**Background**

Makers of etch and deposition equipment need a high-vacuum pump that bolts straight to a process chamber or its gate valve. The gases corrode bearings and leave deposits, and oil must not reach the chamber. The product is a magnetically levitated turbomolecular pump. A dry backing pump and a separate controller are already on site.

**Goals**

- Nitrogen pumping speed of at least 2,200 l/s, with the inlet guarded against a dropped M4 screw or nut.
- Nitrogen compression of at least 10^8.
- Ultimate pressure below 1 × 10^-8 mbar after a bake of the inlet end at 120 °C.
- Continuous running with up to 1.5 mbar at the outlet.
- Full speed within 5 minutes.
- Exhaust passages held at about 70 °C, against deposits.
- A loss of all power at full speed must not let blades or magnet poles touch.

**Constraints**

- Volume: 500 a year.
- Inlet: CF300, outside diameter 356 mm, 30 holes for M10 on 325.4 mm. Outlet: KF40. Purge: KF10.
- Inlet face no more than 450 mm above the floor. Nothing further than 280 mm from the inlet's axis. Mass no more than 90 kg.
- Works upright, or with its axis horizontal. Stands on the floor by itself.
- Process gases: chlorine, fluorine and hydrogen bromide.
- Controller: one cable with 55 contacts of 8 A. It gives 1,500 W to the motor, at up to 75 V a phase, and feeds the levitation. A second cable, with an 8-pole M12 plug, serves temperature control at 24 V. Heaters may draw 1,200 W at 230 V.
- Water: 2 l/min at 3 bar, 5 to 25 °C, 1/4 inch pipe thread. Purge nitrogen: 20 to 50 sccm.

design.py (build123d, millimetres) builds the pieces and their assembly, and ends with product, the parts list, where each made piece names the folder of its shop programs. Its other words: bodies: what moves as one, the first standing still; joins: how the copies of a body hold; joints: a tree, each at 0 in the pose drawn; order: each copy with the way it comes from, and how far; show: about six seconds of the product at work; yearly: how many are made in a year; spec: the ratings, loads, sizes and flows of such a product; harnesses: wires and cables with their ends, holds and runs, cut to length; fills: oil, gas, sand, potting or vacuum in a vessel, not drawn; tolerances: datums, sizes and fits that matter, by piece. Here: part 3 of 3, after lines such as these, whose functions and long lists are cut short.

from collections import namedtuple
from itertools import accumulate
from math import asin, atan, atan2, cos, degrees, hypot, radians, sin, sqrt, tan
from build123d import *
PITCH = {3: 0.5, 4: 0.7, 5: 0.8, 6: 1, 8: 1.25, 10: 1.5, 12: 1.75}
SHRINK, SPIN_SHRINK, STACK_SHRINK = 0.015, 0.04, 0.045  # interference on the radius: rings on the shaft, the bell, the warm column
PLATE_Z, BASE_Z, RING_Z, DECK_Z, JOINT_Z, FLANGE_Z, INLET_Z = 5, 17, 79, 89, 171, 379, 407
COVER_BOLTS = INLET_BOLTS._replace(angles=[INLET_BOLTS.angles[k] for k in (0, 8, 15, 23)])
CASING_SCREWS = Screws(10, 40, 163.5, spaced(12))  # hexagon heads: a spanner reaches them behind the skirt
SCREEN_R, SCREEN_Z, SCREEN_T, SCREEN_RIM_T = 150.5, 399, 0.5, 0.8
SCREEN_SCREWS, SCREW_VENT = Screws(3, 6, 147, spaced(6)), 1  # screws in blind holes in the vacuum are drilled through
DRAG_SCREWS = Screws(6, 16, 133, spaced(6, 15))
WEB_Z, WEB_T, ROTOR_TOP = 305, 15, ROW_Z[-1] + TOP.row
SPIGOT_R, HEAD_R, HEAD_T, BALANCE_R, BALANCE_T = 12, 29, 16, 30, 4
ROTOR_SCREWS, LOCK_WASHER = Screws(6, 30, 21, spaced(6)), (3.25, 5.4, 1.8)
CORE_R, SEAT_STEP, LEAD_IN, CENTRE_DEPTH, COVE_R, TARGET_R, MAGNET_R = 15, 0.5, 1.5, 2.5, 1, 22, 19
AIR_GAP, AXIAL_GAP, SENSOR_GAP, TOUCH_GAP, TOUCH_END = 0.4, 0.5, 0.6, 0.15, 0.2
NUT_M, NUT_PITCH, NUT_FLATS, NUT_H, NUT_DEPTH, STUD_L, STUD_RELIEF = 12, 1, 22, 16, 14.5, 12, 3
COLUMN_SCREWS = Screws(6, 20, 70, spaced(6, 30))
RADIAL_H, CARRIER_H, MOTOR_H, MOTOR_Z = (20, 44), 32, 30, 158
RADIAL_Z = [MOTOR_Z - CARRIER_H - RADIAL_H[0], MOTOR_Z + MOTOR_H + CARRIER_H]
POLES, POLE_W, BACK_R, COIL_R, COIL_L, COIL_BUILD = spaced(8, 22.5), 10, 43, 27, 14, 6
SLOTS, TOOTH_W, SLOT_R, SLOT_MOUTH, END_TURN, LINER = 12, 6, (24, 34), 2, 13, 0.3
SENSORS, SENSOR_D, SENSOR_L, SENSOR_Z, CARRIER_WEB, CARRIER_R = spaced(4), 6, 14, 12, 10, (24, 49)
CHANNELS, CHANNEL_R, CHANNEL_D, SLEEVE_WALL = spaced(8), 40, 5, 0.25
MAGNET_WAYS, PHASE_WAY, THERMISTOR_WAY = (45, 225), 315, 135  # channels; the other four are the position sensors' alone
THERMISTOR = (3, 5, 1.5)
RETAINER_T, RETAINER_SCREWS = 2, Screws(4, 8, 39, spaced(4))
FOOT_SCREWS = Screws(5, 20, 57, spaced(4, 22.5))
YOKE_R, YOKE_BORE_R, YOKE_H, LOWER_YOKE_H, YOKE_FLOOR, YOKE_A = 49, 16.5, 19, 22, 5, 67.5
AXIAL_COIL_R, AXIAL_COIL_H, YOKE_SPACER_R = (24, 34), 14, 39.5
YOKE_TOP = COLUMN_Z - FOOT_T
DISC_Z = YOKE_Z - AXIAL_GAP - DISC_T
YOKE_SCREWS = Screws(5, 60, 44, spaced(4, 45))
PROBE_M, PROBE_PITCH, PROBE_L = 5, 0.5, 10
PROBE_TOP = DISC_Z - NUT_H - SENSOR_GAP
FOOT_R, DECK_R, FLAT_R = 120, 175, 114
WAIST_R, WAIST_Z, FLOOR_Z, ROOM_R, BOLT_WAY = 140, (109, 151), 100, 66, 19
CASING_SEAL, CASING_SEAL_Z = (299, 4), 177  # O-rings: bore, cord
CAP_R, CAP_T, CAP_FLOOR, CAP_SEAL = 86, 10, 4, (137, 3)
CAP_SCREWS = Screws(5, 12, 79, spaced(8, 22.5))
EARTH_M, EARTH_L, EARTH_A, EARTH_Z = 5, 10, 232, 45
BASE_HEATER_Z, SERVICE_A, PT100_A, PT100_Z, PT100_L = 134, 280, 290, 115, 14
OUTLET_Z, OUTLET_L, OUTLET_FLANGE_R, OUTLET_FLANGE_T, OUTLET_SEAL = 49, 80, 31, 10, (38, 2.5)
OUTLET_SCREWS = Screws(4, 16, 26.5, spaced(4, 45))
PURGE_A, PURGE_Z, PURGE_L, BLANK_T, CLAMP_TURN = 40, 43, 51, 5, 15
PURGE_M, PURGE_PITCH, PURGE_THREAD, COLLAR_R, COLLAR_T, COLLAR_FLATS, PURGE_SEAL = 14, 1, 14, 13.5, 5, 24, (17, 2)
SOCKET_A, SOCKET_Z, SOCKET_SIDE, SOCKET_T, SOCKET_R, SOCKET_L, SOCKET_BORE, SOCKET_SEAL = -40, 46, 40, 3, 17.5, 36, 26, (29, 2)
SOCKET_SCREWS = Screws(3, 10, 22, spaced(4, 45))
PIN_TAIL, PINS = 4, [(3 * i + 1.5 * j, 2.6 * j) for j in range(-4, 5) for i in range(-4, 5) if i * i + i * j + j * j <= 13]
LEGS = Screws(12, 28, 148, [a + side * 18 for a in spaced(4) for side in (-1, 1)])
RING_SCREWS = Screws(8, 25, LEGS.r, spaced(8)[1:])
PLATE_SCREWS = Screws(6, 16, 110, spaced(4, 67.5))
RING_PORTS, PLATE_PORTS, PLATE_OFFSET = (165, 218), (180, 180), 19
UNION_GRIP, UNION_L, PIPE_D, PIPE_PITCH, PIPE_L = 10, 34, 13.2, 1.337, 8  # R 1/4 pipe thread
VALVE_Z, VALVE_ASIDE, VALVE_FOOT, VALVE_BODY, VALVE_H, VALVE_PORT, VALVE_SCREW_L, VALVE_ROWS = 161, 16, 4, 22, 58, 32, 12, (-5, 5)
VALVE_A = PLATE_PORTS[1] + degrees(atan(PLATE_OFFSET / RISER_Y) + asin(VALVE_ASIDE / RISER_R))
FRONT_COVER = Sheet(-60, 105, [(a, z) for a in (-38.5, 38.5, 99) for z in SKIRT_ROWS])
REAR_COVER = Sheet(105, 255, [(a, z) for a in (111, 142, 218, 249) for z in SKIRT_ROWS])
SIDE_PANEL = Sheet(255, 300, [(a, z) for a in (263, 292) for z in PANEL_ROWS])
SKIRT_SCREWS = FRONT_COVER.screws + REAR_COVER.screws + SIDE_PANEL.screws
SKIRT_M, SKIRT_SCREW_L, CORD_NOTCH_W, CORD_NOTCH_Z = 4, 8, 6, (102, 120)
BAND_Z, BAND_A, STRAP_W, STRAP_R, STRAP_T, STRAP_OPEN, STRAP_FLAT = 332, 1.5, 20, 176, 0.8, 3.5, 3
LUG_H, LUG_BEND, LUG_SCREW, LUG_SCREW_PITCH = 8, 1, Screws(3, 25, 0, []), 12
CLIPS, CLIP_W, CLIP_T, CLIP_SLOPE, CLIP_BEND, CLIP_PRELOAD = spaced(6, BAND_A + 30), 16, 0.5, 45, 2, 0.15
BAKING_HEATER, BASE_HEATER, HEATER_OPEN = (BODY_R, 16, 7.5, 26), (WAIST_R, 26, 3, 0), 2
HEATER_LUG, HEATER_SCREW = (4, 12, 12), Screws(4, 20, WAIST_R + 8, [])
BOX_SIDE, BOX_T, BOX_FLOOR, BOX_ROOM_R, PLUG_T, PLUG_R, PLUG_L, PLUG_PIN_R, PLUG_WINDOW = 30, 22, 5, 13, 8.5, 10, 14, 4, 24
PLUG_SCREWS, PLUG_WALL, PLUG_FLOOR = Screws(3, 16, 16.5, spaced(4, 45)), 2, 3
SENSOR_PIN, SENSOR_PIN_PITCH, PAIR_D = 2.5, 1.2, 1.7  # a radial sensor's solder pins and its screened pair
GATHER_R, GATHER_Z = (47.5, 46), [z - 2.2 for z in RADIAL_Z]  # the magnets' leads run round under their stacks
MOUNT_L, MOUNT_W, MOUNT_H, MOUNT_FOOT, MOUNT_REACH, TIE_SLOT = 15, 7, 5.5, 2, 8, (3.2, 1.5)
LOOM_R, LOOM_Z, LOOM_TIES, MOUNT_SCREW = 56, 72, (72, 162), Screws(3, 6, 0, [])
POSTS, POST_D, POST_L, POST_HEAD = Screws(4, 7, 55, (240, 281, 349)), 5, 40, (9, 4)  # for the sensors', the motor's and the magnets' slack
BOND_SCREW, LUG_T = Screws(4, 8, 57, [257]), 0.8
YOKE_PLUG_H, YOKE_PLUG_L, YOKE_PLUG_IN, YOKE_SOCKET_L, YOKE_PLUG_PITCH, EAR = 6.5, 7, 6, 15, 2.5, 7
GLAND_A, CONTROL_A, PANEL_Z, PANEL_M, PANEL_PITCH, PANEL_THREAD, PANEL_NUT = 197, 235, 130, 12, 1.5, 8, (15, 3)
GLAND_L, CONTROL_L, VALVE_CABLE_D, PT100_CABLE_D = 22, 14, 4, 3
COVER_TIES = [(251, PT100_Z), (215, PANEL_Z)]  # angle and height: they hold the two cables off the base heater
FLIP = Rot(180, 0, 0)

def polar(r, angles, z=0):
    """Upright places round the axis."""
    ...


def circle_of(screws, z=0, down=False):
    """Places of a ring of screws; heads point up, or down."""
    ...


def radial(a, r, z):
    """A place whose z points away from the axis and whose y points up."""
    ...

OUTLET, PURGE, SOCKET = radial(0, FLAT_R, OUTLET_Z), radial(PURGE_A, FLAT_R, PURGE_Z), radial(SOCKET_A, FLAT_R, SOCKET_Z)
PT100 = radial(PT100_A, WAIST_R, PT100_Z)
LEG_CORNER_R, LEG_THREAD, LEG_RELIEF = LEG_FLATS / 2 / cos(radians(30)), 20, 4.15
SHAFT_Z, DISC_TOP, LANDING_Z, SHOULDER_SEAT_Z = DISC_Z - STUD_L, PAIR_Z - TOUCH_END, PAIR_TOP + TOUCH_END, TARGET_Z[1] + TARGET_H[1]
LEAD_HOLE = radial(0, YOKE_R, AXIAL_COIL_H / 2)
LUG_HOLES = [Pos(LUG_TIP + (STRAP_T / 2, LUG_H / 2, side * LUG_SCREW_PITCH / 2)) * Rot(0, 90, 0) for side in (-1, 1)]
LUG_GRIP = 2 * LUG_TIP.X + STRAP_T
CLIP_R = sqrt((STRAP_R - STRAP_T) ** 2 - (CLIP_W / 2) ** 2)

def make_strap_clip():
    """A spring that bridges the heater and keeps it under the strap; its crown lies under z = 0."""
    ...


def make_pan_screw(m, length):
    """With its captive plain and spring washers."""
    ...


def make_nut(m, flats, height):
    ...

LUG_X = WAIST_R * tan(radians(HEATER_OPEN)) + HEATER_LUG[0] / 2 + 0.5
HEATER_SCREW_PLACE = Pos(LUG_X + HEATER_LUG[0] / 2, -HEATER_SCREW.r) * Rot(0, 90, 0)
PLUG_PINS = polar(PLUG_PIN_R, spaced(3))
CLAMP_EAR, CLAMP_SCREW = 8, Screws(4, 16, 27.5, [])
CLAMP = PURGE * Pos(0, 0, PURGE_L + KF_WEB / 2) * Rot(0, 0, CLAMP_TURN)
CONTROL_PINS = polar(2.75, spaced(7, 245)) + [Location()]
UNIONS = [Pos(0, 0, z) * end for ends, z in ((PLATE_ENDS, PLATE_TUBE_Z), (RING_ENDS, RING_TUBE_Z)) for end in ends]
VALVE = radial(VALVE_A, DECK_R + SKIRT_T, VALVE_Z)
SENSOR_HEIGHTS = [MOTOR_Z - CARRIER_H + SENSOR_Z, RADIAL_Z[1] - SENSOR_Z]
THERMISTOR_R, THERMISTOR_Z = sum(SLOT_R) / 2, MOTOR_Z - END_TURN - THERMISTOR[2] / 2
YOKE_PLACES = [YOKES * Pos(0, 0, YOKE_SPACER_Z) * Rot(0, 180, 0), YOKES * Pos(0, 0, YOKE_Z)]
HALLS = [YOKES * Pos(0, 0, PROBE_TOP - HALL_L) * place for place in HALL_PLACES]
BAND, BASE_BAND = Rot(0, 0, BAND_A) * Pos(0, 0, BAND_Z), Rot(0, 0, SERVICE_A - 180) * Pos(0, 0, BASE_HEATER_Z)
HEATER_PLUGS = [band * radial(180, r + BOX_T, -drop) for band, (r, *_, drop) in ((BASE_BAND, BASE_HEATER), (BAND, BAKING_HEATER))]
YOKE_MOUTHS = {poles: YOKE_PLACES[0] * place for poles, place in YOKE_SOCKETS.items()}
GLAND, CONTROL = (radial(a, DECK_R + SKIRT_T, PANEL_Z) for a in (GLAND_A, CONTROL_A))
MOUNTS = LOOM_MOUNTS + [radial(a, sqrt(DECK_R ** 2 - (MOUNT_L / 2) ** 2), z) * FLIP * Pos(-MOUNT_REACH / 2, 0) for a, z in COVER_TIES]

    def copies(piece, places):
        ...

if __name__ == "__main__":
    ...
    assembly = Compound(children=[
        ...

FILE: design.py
        *copies(make_strap_clip(), [radial(a, CLIP_R, BAND_Z) for a in CLIPS]),  # Strap clip
        *copies(make_pan_screw(LUG_SCREW.m, LUG_SCREW.length), [BAND * place for place in LUG_HOLES]),  # Strap screw
        *copies(make_nut(LUG_SCREW.m, 5.5, 2.4), [BAND * place * Pos(0, 0, -LUG_GRIP) * FLIP for place in LUG_HOLES]),  # Strap nut
    ])


def made(name, material, finish, **more):
    return {name: {"folder": name.lower().replace(" ", "_"), "material": material, "finish": finish, **more}}


def bought(name, what, finish="stainless steel", **more):
    return {name: {"bought": what, "finish": finish, **more}}


def screw_set(name, screws):
    return bought(name, f"ISO4762 M{screws.m}x{screws.length}", material="stainless steel 304")


def vented_set(name, screws, grade="A2-70", metal="stainless steel 304"):
    return bought(name, f"vented socket cap screw M{screws.m} x {screws.length}, {grade}", material=metal,
                  threads=thread(True, screws.m, PITCH[screws.m], 0, -screws.length))


def o_ring(name, seal):
    return bought(name, f"ORING {seal[0]}x{seal[1]}", "black rubber", material="rubber FKM")


def pan_screw(name, m, length):
    return bought(name, f"cross-recess pan screw M{m} with captive washers, {length} under them", material=STEEL, grams=2,
                  threads=thread(True, m, PITCH[m], 0, -length))


def thread(male, d, pitch, z0, z1, on=Location()):
    return [{"male": male, "d": d, "pitch": pitch, "from": list((on * Pos(0, 0, z0)).position), "to": list((on * Pos(0, 0, z1)).position)}]


def box_thread(r, width, thick, drop):
    lid, m = radial(180, r + BOX_T, -drop), PLUG_SCREWS.m
    return [thread(False, m, PITCH[m], 0, -PLUG_SCREWS.length, lid * place)[0] for place in circle_of(PLUG_SCREWS)]


def named(name, count, first=1):
    return [f"{name}-{k}" for k in range(first, first + count)]


def outward(a):
    return list(radial(a, 0, 0).z_axis.direction)


def put(names, way=(0, 0, 1), travel=30, **more):
    return {"put": [names] if isinstance(names, str) else names, "from": list(way), "travel": travel, **more}


def in_place(name, how):
    return {"put": [name], "in_place": how}


# ---------------------------------------------------------------- wiring

# In the vacuum all wire is silver-plated copper in PTFE, ties are ETFE, the glue is the potting epoxy, and each solder cup has a PTFE shrink sleeve
POWER_WIRE, COIL_WIRE, SENSOR_WIRE, HEATER_WIRE = "AWG18 PTFE 600 V", "AWG22 PTFE", "AWG28 PTFE", "0.75 mm2 PTFE 600 V"
PHASE_AMPS, COIL_AMPS, SENSOR_AMPS, VALVE_AMPS, MEASURING_AMPS = 8, 1.1, 0.02, 0.21, 0.001
COLOURS = ("brown", "red", "orange", "yellow", "green", "blue", "violet", "grey")
LEVELS, SIDES = "LU", dict(zip(SENSORS, ("YN", "XP", "YP", "XN")))  # in the nets' names: lower or upper bearing, and the side of the shaft
UP, DOWN = (0, 0, 1), (0, 0, -1)
STACKS = ["Lower radial stack-1", "Motor stack-1", "Upper radial stack-1"]
COILS = [named("Lower radial coil", 8), named("Upper radial coil", 8)]

# Each loom takes the sector of the connector that it arrives at; two spare pins part the motor from the sensors
CUPS = sorted(range(1, len(PINS) + 1), key=lambda n: (degrees(atan2(*PINS[n - 1][::-1])) - 68) % 360)
MOTOR_CUPS, SENSOR_CUPS, YOKE_CUPS, MAGNET_CUPS = CUPS[:4], CUPS[6:28], CUPS[38:27:-1], CUPS[39:]


def spot(r, a, z):
    return polar(r, [a], z)[0].position


def spots(a, rows, way=1):
    """Points given as radius, degrees on from a, and height."""
    return [spot(r, a + way * turn, z) for r, turn, z in rows]

def arc(r, start, stop, z):
    """Points round the axis, between two angles."""
    steps = max(2, round(abs(stop - start) / 11))
    return [spot(r, start + (stop - start) * k / steps, z) for k in range(1, steps)]


def point(place, x=0, y=0, z=0):
    return (place * Pos(x, y, z)).position


def terminal(on, by, at, out, **more):
    return {"on": on, "by": by, "at": at, "out": out, **more}


def resin(on, at, along, **more):
    return {"by": "glue", "on": on, "at": at, "along": along, **more}


def channel_foot(a):
    """Where a channel's leads leave the potting."""
    return resin(STACKS[0], spot(CHANNEL_R + 1, a, RADIAL_Z[0] + 3), DOWN, after="@radial 1")


def mount_tie(k, d):
    return {"tie": f"Tie mount-{k + 1}", "at": point(MOUNTS[k], MOUNT_REACH, 0, MOUNT_H + d / 2), "along": MOUNTS[k].x_axis.direction}


def post_tie(k, d, z):
    return {"tie": f"Tie post-{k + 1}", "at": spot(POSTS.r + (POST_D + d) / 2, POSTS.angles[k], z), "along": DOWN, "after": "Connector screw-1"}


def covered(cover, *via):
    return {"via": list(via), "cover": cover}


def potted(*via, **more):
    """Laid by hand in the column, and then cast in."""
    return {"via": list(via), "dressed": True, **more}


def behind(cups, depth=FLAT_R - ROOM_R - 2):
    """A point in the connector's bore, behind the middle of these solder cups."""
    return sum((point(SOCKET, *PINS[n - 1], -depth) for n in cups), Vector()) / len(cups)


def connector_end(cups):
    return terminal("Connector-1", "solder", behind(cups, PIN_TAIL), outward(SOCKET_A + 180), pins={n: behind([n], PIN_TAIL) for n in cups})


def screened_pair(net, start, pins, cups, *drains):
    """Its screen is earthed at the controller only, through the connector."""
    return {"kind": "2x0.08 screened PTFE cable", "d": PAIR_D, "from": start, "to": "connector",
            "cores": [[f"{net}_{core}", str(pin), str(cup), colour, SENSOR_AMPS] for core, pin, cup, colour in zip("AB", pins, cups, ("white", "blue"))]
                     + [["SCREEN", "screen", str(cup), "screen"] for cup in drains]}


def motor_harness():
    """Three twisted phases, and the earth from a screw of its own."""
    a, bond = PHASE_WAY, BOND_SCREW.angles[0]
    phases = zip("UVW", MOTOR_CUPS, ("red", "white", "black"))
    return {"name": "Motor", "after": "Tie post-1",
            "ends": {"winding": terminal("Motor winding-1", "solder", spot(SLOT_R[1] + 2, a, MOTOR_Z - 4), spot(1, a, -1), row=outward(a + 90), after="Motor winding-1"),
                     "earth": terminal("Inner earth screw-1", "ring M4", spot(BOND_SCREW.r, bond, YOKE_TOP), outward(bond + 90), row=DOWN),
                     "connector": connector_end(MOTOR_CUPS)},
            "holds": {"foot": channel_foot(a), "post": post_tie(1, 4.2, 54)},
            "runs": [potted("winding", 0, spot(CHANNEL_R, a, 148), spot(CHANNEL_R, a, 128), "foot", cover="twisted"),
                     covered("twisted", "foot", 72, *spots(a, [(45, -5, 96), (52, -6, 81), (57, -14, 70), (59, -27, 65)]), "post",
                             105, *spots(a, [(60, -25, 42), (57, -9, 44), (57, 0, 52)]), behind(MOTOR_CUPS), "connector"),
                     ["earth", 36, spot(61, bond + 26, 74), "post"]],
            "wires": [*[[net, f"winding.{net}", f"connector.{cup}", f"{POWER_WIRE} {colour}", PHASE_AMPS] for net, cup, colour in phases],
                      ["PE", "earth.1", f"connector.{MOTOR_CUPS[3]}", f"{POWER_WIRE} green-yellow"]]}


def magnet_harness():
    """The two coils of a magnet are linked in series. The leads gather under each stack, and leave by the wide notch."""
    ends, runs, wires, cups = {"connector": connector_end(MAGNET_CUPS)}, [], [], iter(MAGNET_CUPS)
    holds = {"notch": {"at": spot(48.3, PHASE_WAY + 3, 93), "along": DOWN}, "post": post_tie(2, 5.6, 56)}

    def dab(k, a):
        name = f"dab {LEVELS[k]}{a % 360:.0f}"
        holds[name] = resin(STACKS[2 * k], spot(GATHER_R[k], a, GATHER_Z[k]), outward(a + 90), after=COILS[k][-1])
        return name

    def gather(k, angles):
        runs.extend(potted(dab(k, a), 0, *arc(GATHER_R[k], a, b, GATHER_Z[k]), dab(k, b)) for a, b in zip(angles, angles[1:]))
        return dab(k, angles[-1])

    def magnet(k, a, way):
        """Wires the magnet at a, and gives the two angles at which its leads join the others."""
        net, n, far, near = f"M{LEVELS[k]}{SIDES[a % 360]}", 4 * k + SENSORS.index(a % 360), a - way * POLES[0], a + way * POLES[0]
        joins, z = [far + 11 * way, near + 11 * way], RADIAL_Z[k] - COIL_BUILD / 2
        first, link, last = (f"magnet {n + 1} joint {j}" for j in (1, 2, 3))
        for name, pole, side, lift in ((first, far, way, 0), (link, near, -way, -1.5), (last, near, way, 0.5)):
            ends[name] = terminal(COILS[k][POLES.index(pole % 360)], "solder", spot(COIL_R + COIL_L, pole, z + lift), outward(pole + 30 * side), row=UP, after=COILS[k][-1])
        runs.extend([potted(first, 0, dab(k, joins[0])), potted(link, 0, *arc(GATHER_R[k], near, joins[0], z - 1.5), dab(k, joins[0])), potted(last, 0, dab(k, joins[1]))])
        wires.extend([[f"{net}_A", f"{first}.1", f"connector.{next(cups)}", f"{COIL_WIRE} {COLOURS[n]}", COIL_AMPS],
                      [f"{net}_LINK", f"{first}.2", f"{link}.2", f"{COIL_WIRE} black", COIL_AMPS],
                      [f"{net}_B", f"{last}.1", f"connector.{next(cups)}", f"{COIL_WIRE} white-{COLOURS[n]}", COIL_AMPS]])
        return joins

    for a, way in zip(MAGNET_WAYS, (-1, 1)):
        top, foot, meet = f"top {a}", f"foot {a}", a + 18 * way
        holds |= {top: {"at": spot(CHANNEL_R, a, SENSOR_HEIGHTS[1]), "along": DOWN}, foot: channel_foot(a)}
        for side in (-1, 1):
            runs.append(potted(gather(1, magnet(1, a - 45 * side, side)), 0, spot(42, a - 3 * side, GATHER_Z[1] - 1), top))
        runs += [potted(top, 0, spot(CHANNEL_R, a, 128), foot, cover="twisted"), potted(foot, 0, *spots(a, [(41, 0, 103), (43, 3, 100), (47, 10, 101)], way), dab(0, meet))]
        runs.append(potted(gather(0, [*magnet(0, a - 45 * way, way), meet, *magnet(0, a + 45 * way, way)]), 0, "notch"))
    runs.append(covered("ties", "notch", 57, *spots(PHASE_WAY, [(50, 3, 85), (55, 5, 77), (59, 16, 69), (60, 28, 66)]), "post",
                        84, *spots(PHASE_WAY, [(59, 28, 44), (57, 19, 44)]), behind(MAGNET_CUPS), "connector"))
    return {"name": "Radial magnets", "after": "Tie post-1", "ends": ends, "holds": holds, "runs": runs, "wires": wires}


def sensor_harness():
    """Each channel's leads leave by their own notch, and join a loom that goes round the far side, away from the power leads."""
    ptc, pin_r = THERMISTOR_WAY, TARGET_R + SENSOR_GAP + SENSOR_L + SENSOR_PIN - 0.5
    ends = {"connector": connector_end(SENSOR_CUPS),
            "thermistor": terminal("Motor thermistor-1", "lead", spot(THERMISTOR_R + THERMISTOR[1] / 2, ptc, THERMISTOR_Z), outward(ptc), row=outward(ptc + 90))}
    stops = {"tie 1": LOOM_TIES[0], "join 1": 112, "tie 2": LOOM_TIES[1], "join 2": 202, "post": POSTS.angles[0]}
    holds = {name: {"at": spot(LOOM_R, a, LOOM_Z), "along": outward(a + 90)} for name, a in stops.items()}
    holds |= {"tie 1": mount_tie(0, 3.4), "tie 2": mount_tie(1, 4.4), "post": post_tie(0, 6, 50)}
    runs, cables = [potted("thermistor", 0, spot(CHANNEL_R, ptc, THERMISTOR_Z), spot(CHANNEL_R, ptc, 128), f"foot {ptc}")], []
    for j, a in enumerate(SENSORS):
        cups = SENSOR_CUPS[2 + 5 * j:]  # two pairs, and their screens
        for k, z in enumerate(SENSOR_HEIGHTS):
            name = f"sensor {4 * k + j + 1}"
            sensor = named("Radial sensor", 8)[4 * k + j]
            ends[name] = terminal(sensor, "solder", spot(pin_r, a, z), DOWN, row=outward(a + 90), pitch=SENSOR_PIN_PITCH, after=sensor)
            runs.append(potted(name, 0, *[spot(CHANNEL_R + 1.2, a, SENSOR_HEIGHTS[0])] * k, f"foot {a:.0f}"))
            cables.append(screened_pair(f"S{LEVELS[k]}{SIDES[a]}", name, (1, 2), cups[2 * k:], cups[4]))
    for a, (name, to), length in zip(sorted([*SENSORS, ptc]), stops.items(), (101, 53, 58, 53, 75)):
        way, holds[f"foot {a:.0f}"] = 1 if to > a else -1, channel_foot(a)
        drop = spots(a, [(47, -2, 96), (52, 1, 81), (55, 10, 73)], way)
        runs.append([f"foot {a:.0f}", length, *drop, *arc(LOOM_R, a + 10 * way, to, LOOM_Z)[1:], name])
    for (start, a), (name, to), length in zip(stops.items(), list(stops.items())[1:], (40, 50, 42, 60)):
        runs.append(covered("ties", start, length, *arc(LOOM_R + 1, a, to, LOOM_Z - 1), name))
    runs.append(covered("ties", "post", 145, *arc(60, 240, 315, 32), behind(SENSOR_CUPS), "connector"))
    wires = [[f"PTC_{core}", f"thermistor.{pin}", f"connector.{cup}", f"{SENSOR_WIRE} blue", MEASURING_AMPS] for core, pin, cup in zip("AB", (1, 2), SENSOR_CUPS)]
    return {"name": "Radial sensors", "after": "Tie post-1", "ends": ends, "holds": holds, "runs": runs, "wires": wires, "cables": cables}


YOKE_NETS = [("MZU", COIL_WIRE, ("red", "blue"), COIL_AMPS), ("MZL", COIL_WIRE, ("orange", "black"), COIL_AMPS),  # in the order of the ten poles
             ("HALL1", SENSOR_WIRE, ("yellow", "brown"), SENSOR_AMPS), ("HALL2", SENSOR_WIRE, ("violet", "grey"), SENSOR_AMPS),
             ("SZ", SENSOR_WIRE, ("white", "blue"), SENSOR_AMPS)]


def yoke_pair(k, housing, other, pins=(1, 2)):
    net, wire, colours, amps = YOKE_NETS[k]
    return [[f"{net}_{'AB'[n]}", f"{housing}.{2 * k + n + 1}", f"{other}.{pins[n]}", f"{wire} {colours[n]}", amps] for n in (0, 1)]


def yoke_end(poles, on, drawn, x, **more):
    place = YOKE_MOUTHS[poles]
    return terminal(on, f"Micro-Fit 2x{poles // 2}", point(place, x, 0, YOKE_PLUG_H / 2), place.x_axis.direction * (1 if x > 0 else -1),
                    row=place.y_axis.direction, drawn=drawn, amps=3, **more)


def under(x, y, drop=YOKE_PLUG_H / 2):
    """A point under the lower yoke, in the yoke's own x and y."""
    return point(YOKE_PLACES[0], x, y, LOWER_YOKE_H + drop)


def yoke_harnesses():
    """The upper yoke plugs into the lower one, and this into a lead from the connector, so both come off for a bearing change.
    Leads are soldered to the loose coils, and go through yoke and sleeve before their contacts are clicked into the housings."""
    holes = [place * LEAD_HOLE for place in YOKE_PLACES]
    coils = [terminal(f"Axial coil-{k}", "solder", point(hole, z=AXIAL_COIL_R[1] - YOKE_R), outward(YOKE_A), row=outward(YOKE_A + 90), pitch=1.5,
                      after=f"Axial coil-{k}") for k, hole in enumerate(holes, 1)]
    sleeves = [resin(f"Coil sleeve-{k}", point(hole, z=-2), outward(YOKE_A)) for k, hole in enumerate(holes, 1)]
    parts = {"upper": yoke_end(2, "Lower yoke-1", "Coil socket-1", -YOKE_SOCKET_L, fitted_in_place=True), "coil": coils[0],
             **{f"hall {k}": terminal(f"Rotation sensor-{k}", "lead", place.position, DOWN, pitch=1) for k, place in enumerate(HALLS, 1)},
             "probe": terminal("Axial sensor-1", "lead", (0, 0, PROBE_TOP - PROBE_L), DOWN, pitch=1)}
    return [
        {"name": "Upper yoke", "after": "Coil sleeve-2", "holds": {"sleeve": sleeves[1]}, "wires": yoke_pair(0, "plug", "coil"),
         "ends": {"coil": coils[1], "plug": yoke_end(2, "Coil socket-1", "Coil plug-1", YOKE_PLUG_L, mates="Lower yoke.upper", after="Coil plug-1", fitted_in_place=True)},
         "runs": [["coil", 13, "sleeve"], covered("twisted", "sleeve", 66, *spots(YOKE_A, [(55, 1, 63), (54, 14, 45)]), under(-21, -48, 0), "plug")]},
        {"name": "Lower yoke", "after": "Ear screw-1", "wires": [wire for k, name in enumerate(parts) for wire in yoke_pair(k, "socket", name)],
         "ends": {**parts, "socket": yoke_end(10, "Lower yoke-1", "Yoke socket-1", -YOKE_SOCKET_L, fitted_in_place=True)},
         "holds": {"sleeve": sleeves[0], "rim": resin("Lower yoke-1", under(0, -42, 1.5), outward(YOKE_A)), "dab": resin("Lower yoke-1", under(-19, 6, 2), outward(YOKE_A))},
         "runs": [["coil", 13, "sleeve"], covered("twisted", "sleeve", 31, under(0, -53, -7), "rim", 53, under(-8, -17, 2), "dab"), ["upper", 19, "dab", 30, under(-14, 16), "socket"],
                  covered("twisted", "hall 1", 37, under(0, -9, 6), under(-14, -5, 5), "dab"), covered("twisted", "hall 2", 23, under(-11, -5, 6), "dab"),
                  covered("twisted", "probe", 26, under(-4, -1, 7), under(-15, -1, 4), "dab")]},
        {"name": "Yoke lead", "after": "Connector seal-1", "holds": {},
         "ends": {"connector": connector_end(YOKE_CUPS), "plug": yoke_end(10, "Yoke socket-1", "Yoke plug-1", YOKE_PLUG_L, mates="Lower yoke.socket", after="Yoke plug-1")},
         "runs": [covered("ties", "plug", 90, under(46, 15), behind(YOKE_CUPS), "connector")],
         "wires": [wire for k in range(4) for wire in yoke_pair(k, "plug", "connector", YOKE_CUPS[2 * k:])],
         "cables": [screened_pair("SZ", "plug", (9, 10), YOKE_CUPS[8:])]}]  # its screen takes the last cup, and is cut back at the plug


def heater_harness(k, name, watts):
    """The heater's own leads and its band's earth lie in one turn in the box: enough to solder them with the plug held off."""
    plug, floor = HEATER_PLUGS[k], BOX_FLOOR - BOX_T
    cups = {net: point(plug * pin, z=-PIN_TAIL) for net, pin in zip(("L", "N", "PE"), PLUG_PINS)}
    turn = [point(plug, *spot(BOX_ROOM_R - 3, a, floor + 2.5 + a / 90)) for a in range(45, 300, 45)]
    amps = round(watts / 230, 1)
    return {"name": name, "after": f"{name}-1", "holds": {}, "runs": [["heater", 64, *turn, "plug"]],
            "ends": {"heater": terminal(f"{name}-1", "lead", point(plug, -4, -8, floor), point(plug, 1, 0, 0.7) - plug.position, row=plug.y_axis.direction, pitch=2),
                     "plug": terminal(f"Heater plug-{k + 1}", "solder", point(plug, z=-PIN_TAIL), -plug.z_axis.direction, pins=cups)},
            "wires": [[net, f"heater.{net}", f"plug.{net}", f"{HEATER_WIRE} {colour}", load] for net, colour, load in zip(cups, ("brown", "blue", "green-yellow"), (amps, amps, 0))]}


def control_harness(name, kind, d, unit, holds, via, cores):
    """A cable with a moulded angled plug, soldered to the control plug before the rear cover goes on."""
    cups = {pin: point(CONTROL * CONTROL_PINS[int(pin) - 1], z=-PANEL_THREAD - 2) for _, pin, *_ in cores}
    return {"name": name, "after": "Tie mount-4", "holds": holds, "runs": [via],
            "ends": {"panel": terminal("Control plug-1", "solder", sum(cups.values(), Vector()) / len(cups), outward(CONTROL_A + 180), pins=cups), "unit": unit},
            "cables": [{"kind": kind, "d": d, "from": "panel", "to": "unit", "cores": cores}]}


HARNESSES = [
    motor_harness(), magnet_harness(), sensor_harness(), *yoke_harnesses(), heater_harness(0, "Base heater", 600), heater_harness(1, "Baking heater", 400),
    control_harness("Water valve", "2x0.25 silicone cable", VALVE_CABLE_D,
                    terminal("Water valve-1", "M8 3", point(VALVE, -VALVE_ASIDE, 0, VALVE_H), outward(VALVE_A), exit=DOWN, after="Valve screw-1"),
                    {"tie": mount_tie(3, VALVE_CABLE_D), "gland": {"by": "Valve gland-1", "at": point(GLAND, z=7), "along": outward(GLAND_A)}},
                    ["panel", 65, "tie", 73, "gland", 110, "unit"],
                    [["VALVE_24V", "2", "4", "black", VALVE_AMPS], ["VALVE_0V", "1", "3", "blue", VALVE_AMPS]]),
    control_harness("Base temperature", "4x0.14 PTFE cable", PT100_CABLE_D,
                    terminal("Temperature sensor-1", "M5 4", point(PT100, z=PT100_L), outward(PT100_A), exit=outward(PT100_A - 90), after="@rear cover"),
                    {"tie": mount_tie(2, PT100_CABLE_D)}, ["panel", 62, "tie", 110, "unit"],
                    [[f"PT100_{n}", str(n + 3), str(n), colour, MEASURING_AMPS] for n, colour in enumerate(("brown", "white", "blue", "black"), 1)])]

# ---------------------------------------------------------------- product

STEEL, SOFT_STEEL, SPRING_STEEL = "stainless steel 304", "mild steel S235", "stainless spring steel 301"
CORE_STEEL, THIN_CORE_STEEL = "electrical steel M270-35A", "electrical steel NO20"
ALUMINIUM, SHEET_ALUMINIUM = "aluminium 6061-T6", "aluminium 5052-H32"
HEATER_KIND = "self-adhesive, on an earthed steel band with terminal box, with thermostat and thermal fuse"
TARGETS = ["Lower target-1", "Upper target-1"]
SPINNING = ["Shaft-1", "Rotor-1", "Balance plate-1", "Motor magnet-1", "Magnet sleeve-1", "Thrust disc-1", "Shaft nut-1", *TARGETS,
            *named("Distance ring", 2), *named("Pulse magnet", 2), *named("Rotor screw", 6), *named("Rotor washer", 6)]
STATOR_HALVES = named("Lower stator", 10) + named("Middle stator", 4) + named("Upper stator", 2) + named("Top stator", 2)
SPACERS = named("Lower spacer", 5) + named("Middle spacer", 2) + ["Upper spacer-1", "Top spacer-1"]

product = {
    "name": "Magnetically levitated turbomolecular pump",
    "yearly": 500,
    "pieces": {
        **made("Casing", "stainless steel 304L", "stainless steel"),
        **made("Screen rim", STEEL, "stainless steel"),
        **made("Inlet cover", "acrylic", "clear"),
        **made("Base", ALUMINIUM, "nickel"),
        **made("Bottom cap", ALUMINIUM, "nickel"),
        **made("Outlet port", STEEL, "stainless steel"),
        **made("Purge port", STEEL, "stainless steel", threads=thread(True, PURGE_M, PURGE_PITCH, -2, -PURGE_THREAD)),
        **made("Leg", "free-cutting steel 11SMnPb30", "nickel", threads=thread(True, LEGS.m, PITCH[LEGS.m], -LEG_RELIEF, -LEGS.length)),
        **made("Rotor", "aluminium 2618", "nickel"),
        **made("Balance plate", STEEL, "stainless steel"),
        **{name: piece for stage in ("Lower", "Middle", "Upper", "Top") for part, metal in (("stator", SHEET_ALUMINIUM), ("spacer", ALUMINIUM))
           for name, piece in made(f"{stage} {part}", metal, "nickel").items()},
        **made("Drag stator", ALUMINIUM, "nickel"),
        **made("Shaft", "steel C45", "nickel", threads=thread(True, NUT_M, NUT_PITCH, DISC_Z, SHAFT_Z)),
        **made("Lower target", THIN_CORE_STEEL, "nickel"),
        **made("Upper target", THIN_CORE_STEEL, "nickel"),
        **made("Distance ring", "stainless steel 316L", "stainless steel"),
        **made("Magnet sleeve", "nickel alloy 625", "nickel"),
        **made("Thrust disc", "alloy steel 42CrMo4", "nickel"),
        **made("Shaft nut", "steel C45", "nickel", threads=thread(False, NUT_M, NUT_PITCH, NUT_H, NUT_H - NUT_DEPTH + 2 * NUT_PITCH)),
        **made("Column", ALUMINIUM, "nickel"),
        **made("Stator key", STEEL, "stainless steel"),
        **made("Lower radial stack", CORE_STEEL, "grey epoxy"),
        **made("Upper radial stack", CORE_STEEL, "grey epoxy"),
        **made("Motor stack", CORE_STEEL, "grey epoxy"),
        **made("Lower radial coil", "copper winding", "copper"),
        **made("Upper radial coil", "copper winding", "copper"),
        **made("Motor winding", "copper winding", "copper"),
        **made("Axial coil", "copper winding", "copper"),
        **made("Sensor carrier", ALUMINIUM, "aluminium"),
        **made("Upper retainer", STEEL, "stainless steel"),
        **made("Lower retainer", STEEL, "stainless steel"),
        **made("Upper yoke", SOFT_STEEL, "nickel"),
        **made("Lower yoke", SOFT_STEEL, "nickel", threads=thread(False, PROBE_M, PROBE_PITCH, LOWER_YOKE_H, LOWER_YOKE_H - YOKE_FLOOR)),
        **made("Yoke spacer", STEEL, "stainless steel"),
        **made("Cooling ring", "aluminium A356", "cast aluminium"),
        **made("Cooling plate", "aluminium A356", "cast aluminium"),
        **made("Ring tube", STEEL, "stainless steel"),
        **made("Plate tube", STEEL, "stainless steel"),
        **made("Front cover", STEEL, "polished stainless steel"),
        **made("Rear cover", STEEL, "polished stainless steel"),
        **made("Side panel", STEEL, "polished stainless steel"),
        **made("Heater strap", STEEL, "polished stainless steel", flexible=True),
        **made("Strap clip", SPRING_STEEL, "stainless steel", flexible=True),
        **bought("Casing screw", f"ISO4017 M{CASING_SCREWS.m}x{CASING_SCREWS.length}", material=STEEL),
        **screw_set("Cover bolt", COVER_BOLTS),
        **vented_set("Screen screw", SCREEN_SCREWS),
        **vented_set("Drag screw", DRAG_SCREWS),
        **vented_set("Rotor screw", ROTOR_SCREWS, "A4-80", "stainless steel 316"),
        **vented_set("Column screw", COLUMN_SCREWS),
        **vented_set("Retainer screw", RETAINER_SCREWS),
        **vented_set("Foot screw", FOOT_SCREWS),
        **screw_set("Yoke screw", YOKE_SCREWS),
        **screw_set("Cap screw", CAP_SCREWS),
        **screw_set("Outlet screw", OUTLET_SCREWS),
        **screw_set("Connector screw", SOCKET_SCREWS),
        **screw_set("Plate screw", PLATE_SCREWS),
        **screw_set("Ring screw", RING_SCREWS),
        **pan_screw("Skirt screw", SKIRT_M, SKIRT_SCREW_L),
        **pan_screw("Strap screw", LUG_SCREW.m, LUG_SCREW.length),
        **pan_screw("Valve screw", SKIRT_M, VALVE_SCREW_L),
        **pan_screw("Heater screw", HEATER_SCREW.m, HEATER_SCREW.length),
        **pan_screw("Earth screw", EARTH_M, EARTH_L),
        **bought("Rotor washer", "wedge-locking washer pair M6", material="stainless steel 316", grams=1),
        **bought("Casing washer", "ISO7089 M10", material=STEEL),
        **bought("Cover washer", "ISO7089 M10", material=STEEL),
        **bought("Cover nut", "ISO4032 M10", material=STEEL),
        **bought("Strap nut", "ISO4032 M3", material=STEEL),
        **bought("Sensor nut", "ISO4035 M5x0.5", material=STEEL),
        **o_ring("Casing seal", CASING_SEAL),
        **o_ring("Cap seal", CAP_SEAL),
        **o_ring("Outlet seal", OUTLET_SEAL),
        **o_ring("Purge seal", PURGE_SEAL),
        **o_ring("Connector seal", SOCKET_SEAL),
        **bought("Motor magnet", "SmCo ring magnet 38 h6 x 30 H7 x 30, two poles across", "dark grey", material="magnet SmCo", grams=107),
        **bought("Upper touchdown bearing", "dry hybrid touchdown bearing 45 x 68 x 12", material="stainless steel 440C", grams=120),
        **bought("Lower touchdown bearing", "dry hybrid touchdown bearing 20 x 37 x 9, of a preloaded pair ground to 18 within 0.02",
                 material="stainless steel 440C", grams=35),
        **bought("Upper damper ribbon", "corrugated damper ribbon 68 x 14, gives 0.1", material=SPRING_STEEL, grams=3),
        **bought("Lower damper ribbon", "corrugated damper ribbon 37 x 18, gives 0.1", material=SPRING_STEEL, grams=2.5),
        **bought("Bearing shim", "DIN 988 shim ring 26 x 37, chosen to nip the outer rings by 0.02", material=STEEL),
        **bought("Bearing spring", "wave spring 68 x 62, free height 4, 150 N at 2", material=SPRING_STEEL, grams=3),
        **bought("Stack spring", "nested wave spring 305 x 290, free height 8, 3 kN at 4", material=SPRING_STEEL, grams=130),
        **bought("Screen mesh", "photo-etched mesh sheet 0.5, square holes 3.5 at a pitch of 4, cut round", material=STEEL, grams=91),
        **bought("Pulse magnet", "SmCo disc magnet 3 x 2, nickel plated", "nickel", material="magnet SmCo"),
        **bought("Rotation sensor", "two-wire Hall sensor 4 x 8, 0.02 W", grams=0.5),
        **bought("Motor thermistor", "PTC winding thermistor 130 C", "black plastic", grams=0.1),
        **bought("Yoke plug", "ten-pole PEEK latching crimp plug, keyed, 3 A", "beige plastic", material="PEEK", grams=2),
        **bought("Yoke socket", "ten-pole PEEK crimp socket with ears, keyed, 3 A", "beige plastic", material="PEEK", grams=3),
        **bought("Coil plug", "two-pole PEEK latching crimp plug, keyed, 3 A", "beige plastic", material="PEEK", grams=0.5),
        **bought("Coil socket", "two-pole PEEK crimp socket with ears, keyed, 3 A", "beige plastic", material="PEEK", grams=1),
        **bought("Tie mount", "PEEK cable tie mount for an M3 screw", "beige plastic", material="PEEK", grams=0.4),
        **bought("Tie post", f"vented shoulder screw {POST_D} x {POST_L}, M{POSTS.m}, A2", material=STEEL, threads=thread(True, POSTS.m, PITCH[POSTS.m], 0, -POSTS.length)),
        **bought("Bore sleeve", "PEEK tube 25.9 x 22.9, ends rounded", "beige plastic", material="PEEK", grams=1.7),
        **vented_set("Ear screw", MOUNT_SCREW),
        **vented_set("Mount screw", MOUNT_SCREW),
        **vented_set("Inner earth screw", BOND_SCREW),
        **screw_set("Box screw", PLUG_SCREWS),
        **bought("Valve gland", "brass cable gland M12 x 1.5 with silicone seal, for 3 to 6", "nickel", material="brass C360", grams=15,
                 threads=thread(True, PANEL_M, PANEL_PITCH, 0, -PANEL_THREAD)),
        **bought("Control plug", "M12 panel plug, 8 poles with solder cups, 30 V 2 A", "nickel", material="brass C360", grams=14,
                 threads=thread(True, PANEL_M, PANEL_PITCH, 0, -PANEL_THREAD)),
        **bought("Panel nut", "gland lock nut M12 x 1.5", "nickel", material="brass C360", grams=2, threads=thread(False, PANEL_M, PANEL_PITCH, 0, PANEL_NUT[1])),
        **bought("Radial sensor", "inductive position sensor cell 6 x 14, 0.02 W", "black plastic", grams=2),
        **bought("Axial sensor", "inductive position sensor M5 x 0.5, 0.02 W", grams=1.5, threads=thread(True, PROBE_M, PROBE_PITCH, 0, PROBE_L)),
        **bought("Temperature sensor", "Pt100 screw-in sensor M4 with plug-in end", grams=4, threads=thread(True, 4, PITCH[4], 0, -6)),
        **bought("Connector", "hermetic 55-pin flange receptacle, 8 A", "nickel", material=STEEL, grams=110),
        **bought("Coil sleeve", "PEEK tube 4.9 x 4.4", "beige plastic", material="PEEK", grams=0.07),
        **bought("Connector cap", "dust cap 36", "#2a2fa8 plastic", material="PVC", grams=7),
        **bought("Outlet cap", "KF40 dust cap", "translucent white plastic", material="LDPE", grams=4),
        **bought("Centring ring", "KF10 centring ring with FKM O-ring", "black rubber", material="rubber FKM", grams=4),
        **bought("Purge blank", "KF10 blank flange", material=STEEL, grams=20),
        **bought("Upper clamp jaw", "KF10/16 hinged clamp, swinging jaw", "aluminium", material="aluminium A380", grams=25,
                 threads=[{"male": False, "d": CLAMP_SCREW.m, "pitch": PITCH[CLAMP_SCREW.m], "from": [CLAMP_SCREW.r, 1, 0], "to": [CLAMP_SCREW.r, CLAMP_EAR, 0]}]),
        **bought("Lower clamp jaw", "KF10/16 hinged clamp, jaw with link", "aluminium", material="aluminium A380", grams=35),
        **screw_set("Clamp screw", CLAMP_SCREW),
        **bought("Water union", "compression union, tube 6 to Rc 1/4", material="stainless steel 316", grams=45,
                 threads=thread(False, PIPE_D, PIPE_PITCH, UNION_L - UNION_GRIP, 10)),
        **bought("Water plug", "socket plug R 1/4", material="stainless steel 316", grams=10, threads=thread(True, PIPE_D, PIPE_PITCH, 0, -PIPE_L)),
        **bought("Water elbow", "compression elbow, R 1/4 to hose 10", material="stainless steel 316", grams=50,
                 threads=thread(True, PIPE_D, PIPE_PITCH, 0, -PIPE_L)),
        **bought("Water hose", "PFA hose 10 x 8", "clear", material="PFA", grams=21, flexible=True),
        **bought("Riser hose", "PFA hose 10 x 8, straight", "clear", material="PFA", grams=7, flexible=True),
        **bought("Water valve", "2/2 solenoid valve 24 V 5 W, normally open, for hose 10, with plug-in end", material="stainless steel 316", grams=220),
        **bought("Baking heater", f"insulated silicone band heater 336 x 16, 230 V 400 W, {HEATER_KIND}", "grey rubber", material="silicone", grams=230,
                 threads=box_thread(*BAKING_HEATER)),
        **bought("Base heater", f"silicone band heater 280 x 26 with clamping lugs, 230 V 600 W, {HEATER_KIND}", "grey rubber", material="silicone", grams=240,
                 threads=box_thread(*BASE_HEATER) + thread(False, HEATER_SCREW.m, PITCH[HEATER_SCREW.m], -2 * LUG_X, -2 * LUG_X - HEATER_LUG[0], HEATER_SCREW_PLACE)),
        **bought("Heater plug", "flange plug, two poles and earth with solder cups, 250 V 6 A", "black plastic", material="PPS-GF40", grams=12),
    },
    "bodies": {"housing": ["Base-1"], "rotor": SPINNING},
    "joins": [
        *[[name, "Shaft-1", "press"] for name in TARGETS + ["Rotor-1"]],
        ["Magnet sleeve-1", "Motor magnet-1", "press"], *[[name, "Column-1", "press"] for name in STACKS],
        *[[name, "Shaft-1", "glue"] for name in ["Motor magnet-1", "Shaft nut-1", *named("Distance ring", 2)]],  # the nut has locking adhesive in its thread
        *[[name, "Shaft nut-1", "glue"] for name in named("Pulse magnet", 2)],
        *[[name, "Column-1", "glue"] for name in ["Stator key-1", *named("Sensor carrier", 2)]],
        *[[f"Sensor carrier-{k + 1}", name, "glue"] for k in (0, 1) for name in STACKS[k:k + 2]],  # holds the stacks when the column is warm
        *[[name, f"Sensor carrier-{k // 4 + 1}", "glue"] for k, name in enumerate(named("Radial sensor", 8))],  # set against a mandrel
        *[[name, "Lower yoke-1", "glue"] for name in ["Coil sleeve-1", *named("Rotation sensor", 2)]], ["Coil sleeve-2", "Upper yoke-1", "glue"],
        ["Bore sleeve-1", "Base-1", "glue"], *[[name, "Rear cover-1", "glue"] for name in named("Tie mount", 2, 3)],
        ["Yoke plug-1", "Yoke socket-1", "snap"], ["Coil plug-1", "Coil socket-1", "snap"],
        # The potting resin is the windings' glue
        *[[name, stack, "glue"] for coils, stack in zip(COILS, STACKS[::2]) for name in coils],
        ["Motor winding-1", "Motor stack-1", "glue"], ["Motor thermistor-1", "Motor winding-1", "glue"],
        ["Axial coil-1", "Lower yoke-1", "glue"], ["Axial coil-2", "Upper yoke-1", "glue"],
        ["Cooling ring-1", "Ring tube-1", "overmould"], ["Cooling plate-1", "Plate tube-1", "overmould"],  # the tubes are cast in
        # Nuts squeeze ferrules onto tube and hose, and can be undone
        *[[name, tube, "crimp"] for name, tube in zip(named("Water union", 4), ["Plate tube-1"] * 2 + ["Ring tube-1"] * 2)],
        *[[hose, name, "crimp"] for k, hose in enumerate(("Riser hose-1", "Water hose-1"), 1) for name in (f"Water elbow-{k}", "Water valve-1")],
        ["Casing seal-1", "Base-1", "press"], ["Connector cap-1", "Connector-1", "press"],  # both are soft and stretched on
        ["Outlet cap-1", "Outlet port-1", "snap"],
        *[[f"{jaw} clamp jaw-1", name, "clamp"] for jaw in ("Upper", "Lower") for name in ("Purge port-1", "Purge blank-1")],
        # The adhesive only places the heaters; the strap and the base heater's own band press them on
        ["Baking heater-1", "Casing-1", "glue"], ["Base heater-1", "Base-1", "glue"], ["Heater strap-1", "Baking heater-1", "clamp"],
        *[[name, "Heater strap-1", "weld"] for name in named("Strap clip", 6)],  # spot welds
    ],
    # The bell stays tight on its spigot when it is hot and at speed
    "tolerances": {"Rotor": {"features": [{"at": [0, 0, WEB_Z + WEB_T / 2], "size": "JS5"}]},
                   "Shaft": {"features": [{"at": [SPIGOT_R + SPIN_SHRINK, 0, WEB_Z + WEB_T / 2], "size": "js5"}]}},
    "joints": [{"name": "spin", "type": "hinge", "on": "housing", "moves": "rotor", "at": [0, 0, MOTOR_Z], "axis": [0, 0, -1]}],
    "harnesses": HARNESSES,
    # Epoxy is poured round a mandrel, and shuts stacks, coils, sensors and leads in against the process gas
    "fills": [{"in": "Column-1", "of": "potting", "litres": 0.35}],
    "order": [
        *[{"group": f"radial {k + 1}", "steps": [put(STACKS[2 * k]), *[
            {"put": [name], "path": [list(radial(a, -COIL_R, 0).position), [0, 0, 60]]} for name, a in zip(COILS[k], POLES)]]} for k in (0, 1)],

        *[{"group": f"sensors {k + 1}", "steps": [put(f"Sensor carrier-{k + 1}"),
                                                  *[put(name, outward(a), 40) for name, a in zip(named("Radial sensor", 4, 4 * k + 1), SENSORS)]]} for k in (0, 1)],
        {"group": "motor", "steps": [put("Motor stack-1"), in_place("Motor winding-1", "wound"), put("Motor thermistor-1", DOWN)]},
        {"group": "column", "steps": [
            put("Column-1"), *[put(name, DOWN, 200) for name in ("Stator key-1", "@radial 2", "@sensors 2", "@motor", "@sensors 1", "@radial 1")],
            *map(put, ("Upper damper ribbon-1", "Upper touchdown bearing-1", "Bearing spring-1", "Upper retainer-1", named("Retainer screw", 4))),
            *[put(name, DOWN) for name in ("Lower retainer-1", named("Foot screw", 4), named("Tie mount", 2), named("Mount screw", 2),
                                           "Inner earth screw-1", named("Tie post", 3))]]},
        {"group": "magnet", "steps": [put("Motor magnet-1"), put("Magnet sleeve-1", travel=40)]},
        {"group": "nut", "steps": [put("Shaft nut-1"), put(named("Pulse magnet", 2), DOWN)]},
        # The rotor is balanced with disc and nut on; these two are marked, come off, and go back the same way
        {"group": "rotor", "steps": [
            put("Shaft-1"), *[put(name, DOWN, 230) for name in (TARGETS[1], "Distance ring-2", "@magnet", "Distance ring-1", TARGETS[0])],
            put("Rotor-1", travel=230), *[put(name, travel=90) for name in ("Balance plate-1", named("Rotor washer", 6), named("Rotor screw", 6))]]},
        {"group": "upper magnet", "steps": [put("Axial coil-2"), put("Upper yoke-1"), put("Coil sleeve-2", outward(YOKE_A))]},
        {"group": "lower magnet", "steps": [put("Axial coil-1"), put("Lower yoke-1", DOWN), put("Coil sleeve-1", outward(YOKE_A)),
                                            *[put(name, DOWN) for name in ("Axial sensor-1", "Sensor nut-1", named("Rotation sensor", 2),
                                                                           ["Yoke socket-1", "Coil socket-1"], named("Ear screw", 4))]]},
        {"group": "rear cover", "steps": [put("Rear cover-1"), put("Valve gland-1", outward(GLAND_A)), put("Panel nut-1", outward(GLAND_A + 180)),
                                          put("Control plug-1", outward(CONTROL_A)), put("Panel nut-2", outward(CONTROL_A + 180)),
                                          *[put(name, outward(a + 180)) for name, (a, z) in zip(named("Tie mount", 2, 3), COVER_TIES)]]},
        # Plate and ring are poured round their tubes
        {"group": "plate", "steps": [put("Plate tube-1"), put("Cooling plate-1")]},
        {"group": "ring", "steps": [put("Ring tube-1"), put("Cooling ring-1")]},
        {"group": "strap", "steps": [put("Heater strap-1"), put(named("Strap clip", 6))]},
        put("Base-1"), put("Bore sleeve-1", outward(SOCKET_A + 180)), put("@column", travel=170), put(named("Column screw", 6), travel=200),
        put("Drag stator-1", travel=190), put(named("Drag screw", 6)), put("@rotor", travel=260),
        *[put(name, DOWN, 90) for name in ("Lower damper ribbon-1", *named("Lower touchdown bearing", 2)[::-1], "Bearing shim-1", "@upper magnet",
                                           "Thrust disc-1", "@nut", "Yoke spacer-1", "@lower magnet", named("Yoke screw", 4))],
        *[step for k, spacer in enumerate(SPACERS) for step in (
            put(STATOR_HALVES[2 * k], outward(90 * k + 180), 160), put(STATOR_HALVES[2 * k + 1], outward(90 * k), 160), put(spacer, travel=200))],
        put("Stack spring-1", travel=40), put("Casing seal-1", travel=200), put("Casing-1", travel=210),
        *[{"put": [name], "path": [[0, 0, -5], list(radial(a, 30, 0).position)]} for name, a in zip(named("Casing washer", 12), CASING_SCREWS.angles)],
        put(named("Casing screw", 12), DOWN, 130),
        put("Screen mesh-1"), put("Screen rim-1"), put(named("Screen screw", 6)),
        put("@ring", DOWN, 90), put(named("Ring screw", 7), DOWN, 90),
        # The leads hang out through bore and seal, and are soldered to the connector; then their slack is drawn back to the posts, and tied
        *[put(name, outward(SOCKET_A), 45) for name in ("Connector seal-1", "Connector-1", named("Connector screw", 4), "Connector cap-1")],
        *[{"put": [name], "path": [list(YOKE_MOUTHS[poles].x_axis.direction * (YOKE_PLUG_IN + 1)), [0, 0, -30]]} for name, poles in (("Coil plug-1", 2), ("Yoke plug-1", 10))],
        put("Cap seal-1", DOWN), put("Bottom cap-1", DOWN), put(named("Cap screw", 8), DOWN), put("@plate", DOWN), put(named("Plate screw", 4), DOWN),
        put("Outlet seal-1", outward(0), 70), put("Outlet port-1", outward(0), 70),
        *[{"put": [name], "path": [[0, -22, 0], [15 * side, 0, 0], [0, -60, 0]]} for name, side in zip(named("Outlet screw", 4), (1, 1, -1, -1))],
        put("Outlet cap-1", outward(0)),
        *[put(name, outward(PURGE_A), 70) for name in ("Purge seal-1", "Purge port-1", "Centring ring-1", "Purge blank-1")],
        put("Lower clamp jaw-1", -CLAMP.y_axis.direction, 40),
        {"put": ["Upper clamp jaw-1"], "path": [list(CLAMP.y_axis.direction * 10), list(CLAMP.z_axis.direction * 40)]},
        put("Clamp screw-1", -CLAMP.y_axis.direction),
        put(named("Leg", 8), DOWN, 110),
        in_place("Base heater-1", "opened"), put("Heater screw-1", outward(SERVICE_A - 90)), put("Heater plug-1", outward(SERVICE_A)),
        put(named("Box screw", 4), outward(SERVICE_A)),
        put("Temperature sensor-1", outward(PT100_A), 50), put("Earth screw-1", outward(EARTH_A), 15),
        *[put(name, outward((sheet.start + sheet.end) / 2), 200) for name, sheet in (
            ("Front cover-1", FRONT_COVER), ("@rear cover", REAR_COVER), ("Side panel-1", SIDE_PANEL))],
        *[put(name, outward(a), 15) for name, (a, z) in zip(named("Skirt screw", len(SKIRT_SCREWS)), SKIRT_SCREWS)],
        *[put(name, outward(a)) for name, a in zip(named("Water union", 4), PLATE_PORTS + RING_PORTS)],
        *[put(name, outward(a)) for name, a in zip(("Water plug-1", "Water elbow-1", "Water plug-2", "Water elbow-2"), PLATE_PORTS + RING_PORTS)],
        put("Water valve-1", outward(VALVE_A)), put(named("Valve screw", 2), outward(VALVE_A)), in_place("Riser hose-1", "threaded"), put("Water hose-1"),
        in_place("Baking heater-1", "opened"), *[put(name, outward(BAND_A + 180)) for name in ("Heater plug-2", named("Box screw", 4, 5))], in_place("@strap", "opened"),
        put(named("Strap screw", 2), outward(BAND_A + 90)), put(named("Strap nut", 2), outward(BAND_A - 90), 15),
        put("Inlet cover-1"), *[put(f"Cover {part}-{k}", outward(a), 40) for k, a in enumerate(COVER_BOLTS.angles, 1) for part in ("washer", "nut")],
        put(named("Cover washer", 4, 5)), put(named("Cover bolt", 4), travel=60),
    ],
    "show": [{"move": {"spin": 400}, "seconds": 6, "steady": True}],
    "spec": {
        # The watts are the motor's, from a separate controller with its own fuses; the heaters take 1,000 more
        "rpm": 27000, "watts": 1500, "grams": 75000, "mbar": 1e-8, "bake_c": 120, "range_c": [5, 120], "meets": ["Cl2", "F2", "HBr"],
        "vacuum": ["Casing-1", "Base-1", "Bottom cap-1", "Outlet port-1", "Purge port-1", "Connector-1"],
        "wetted": ["Casing-1", "Screen mesh-1", "Screen rim-1", "Rotor-1", "Drag stator-1", "Base-1", "Column-1", "Outlet port-1", "Shaft-1", "Balance plate-1",
                   "Stack spring-1", *STATOR_HALVES, *SPACERS,
                   *[name for part in ("Screen screw", "Rotor screw", "Rotor washer", "Drag screw", "Column screw") for name in named(part, 6)],
                   # These lie in the purge gas, and meet the process gas only when the purge fails
                   *TARGETS, *STACKS, *named("Distance ring", 2), "Magnet sleeve-1", "Thrust disc-1", "Shaft nut-1", "Upper retainer-1", "Lower retainer-1",
                   "Upper touchdown bearing-1", *named("Lower touchdown bearing", 2), "Upper yoke-1", "Lower yoke-1", "Bottom cap-1"],
        "mates": [["Casing-1", "CF300 flange", [0, 0, INLET_Z], [0, 0, 1]],
                  ["Outlet port-1", "KF40 flange", list((OUTLET * Pos(0, 0, OUTLET_L)).position), outward(0)],
                  ["Purge port-1", "KF10 flange", list((PURGE * Pos(0, 0, PURGE_L)).position), outward(PURGE_A)]],
        "hot": {"Baking heater-1": 120, "Base heater-1": 80},  # their thermostats' settings
        "flows": [{"of": "vacuum", "bar": -1, "in": [0, 0, SCREEN_Z - 10], "out": list((OUTLET * Pos(0, 0, OUTLET_L - 10)).position), "bore": 3},
                  {"of": "nitrogen", "bar": 0, "in": list((PURGE * Pos(0, 0, PURGE_L - 5)).position), "out": list((OUTLET * Pos(0, 0, OUTLET_L - 10)).position)},
                  {"of": "water", "bar": 3, "in": list((UNIONS[0] * Pos(0, 0, 12)).position), "out": list((UNIONS[2] * Pos(0, 0, 12)).position), "bore": 3.5}],
    },
}
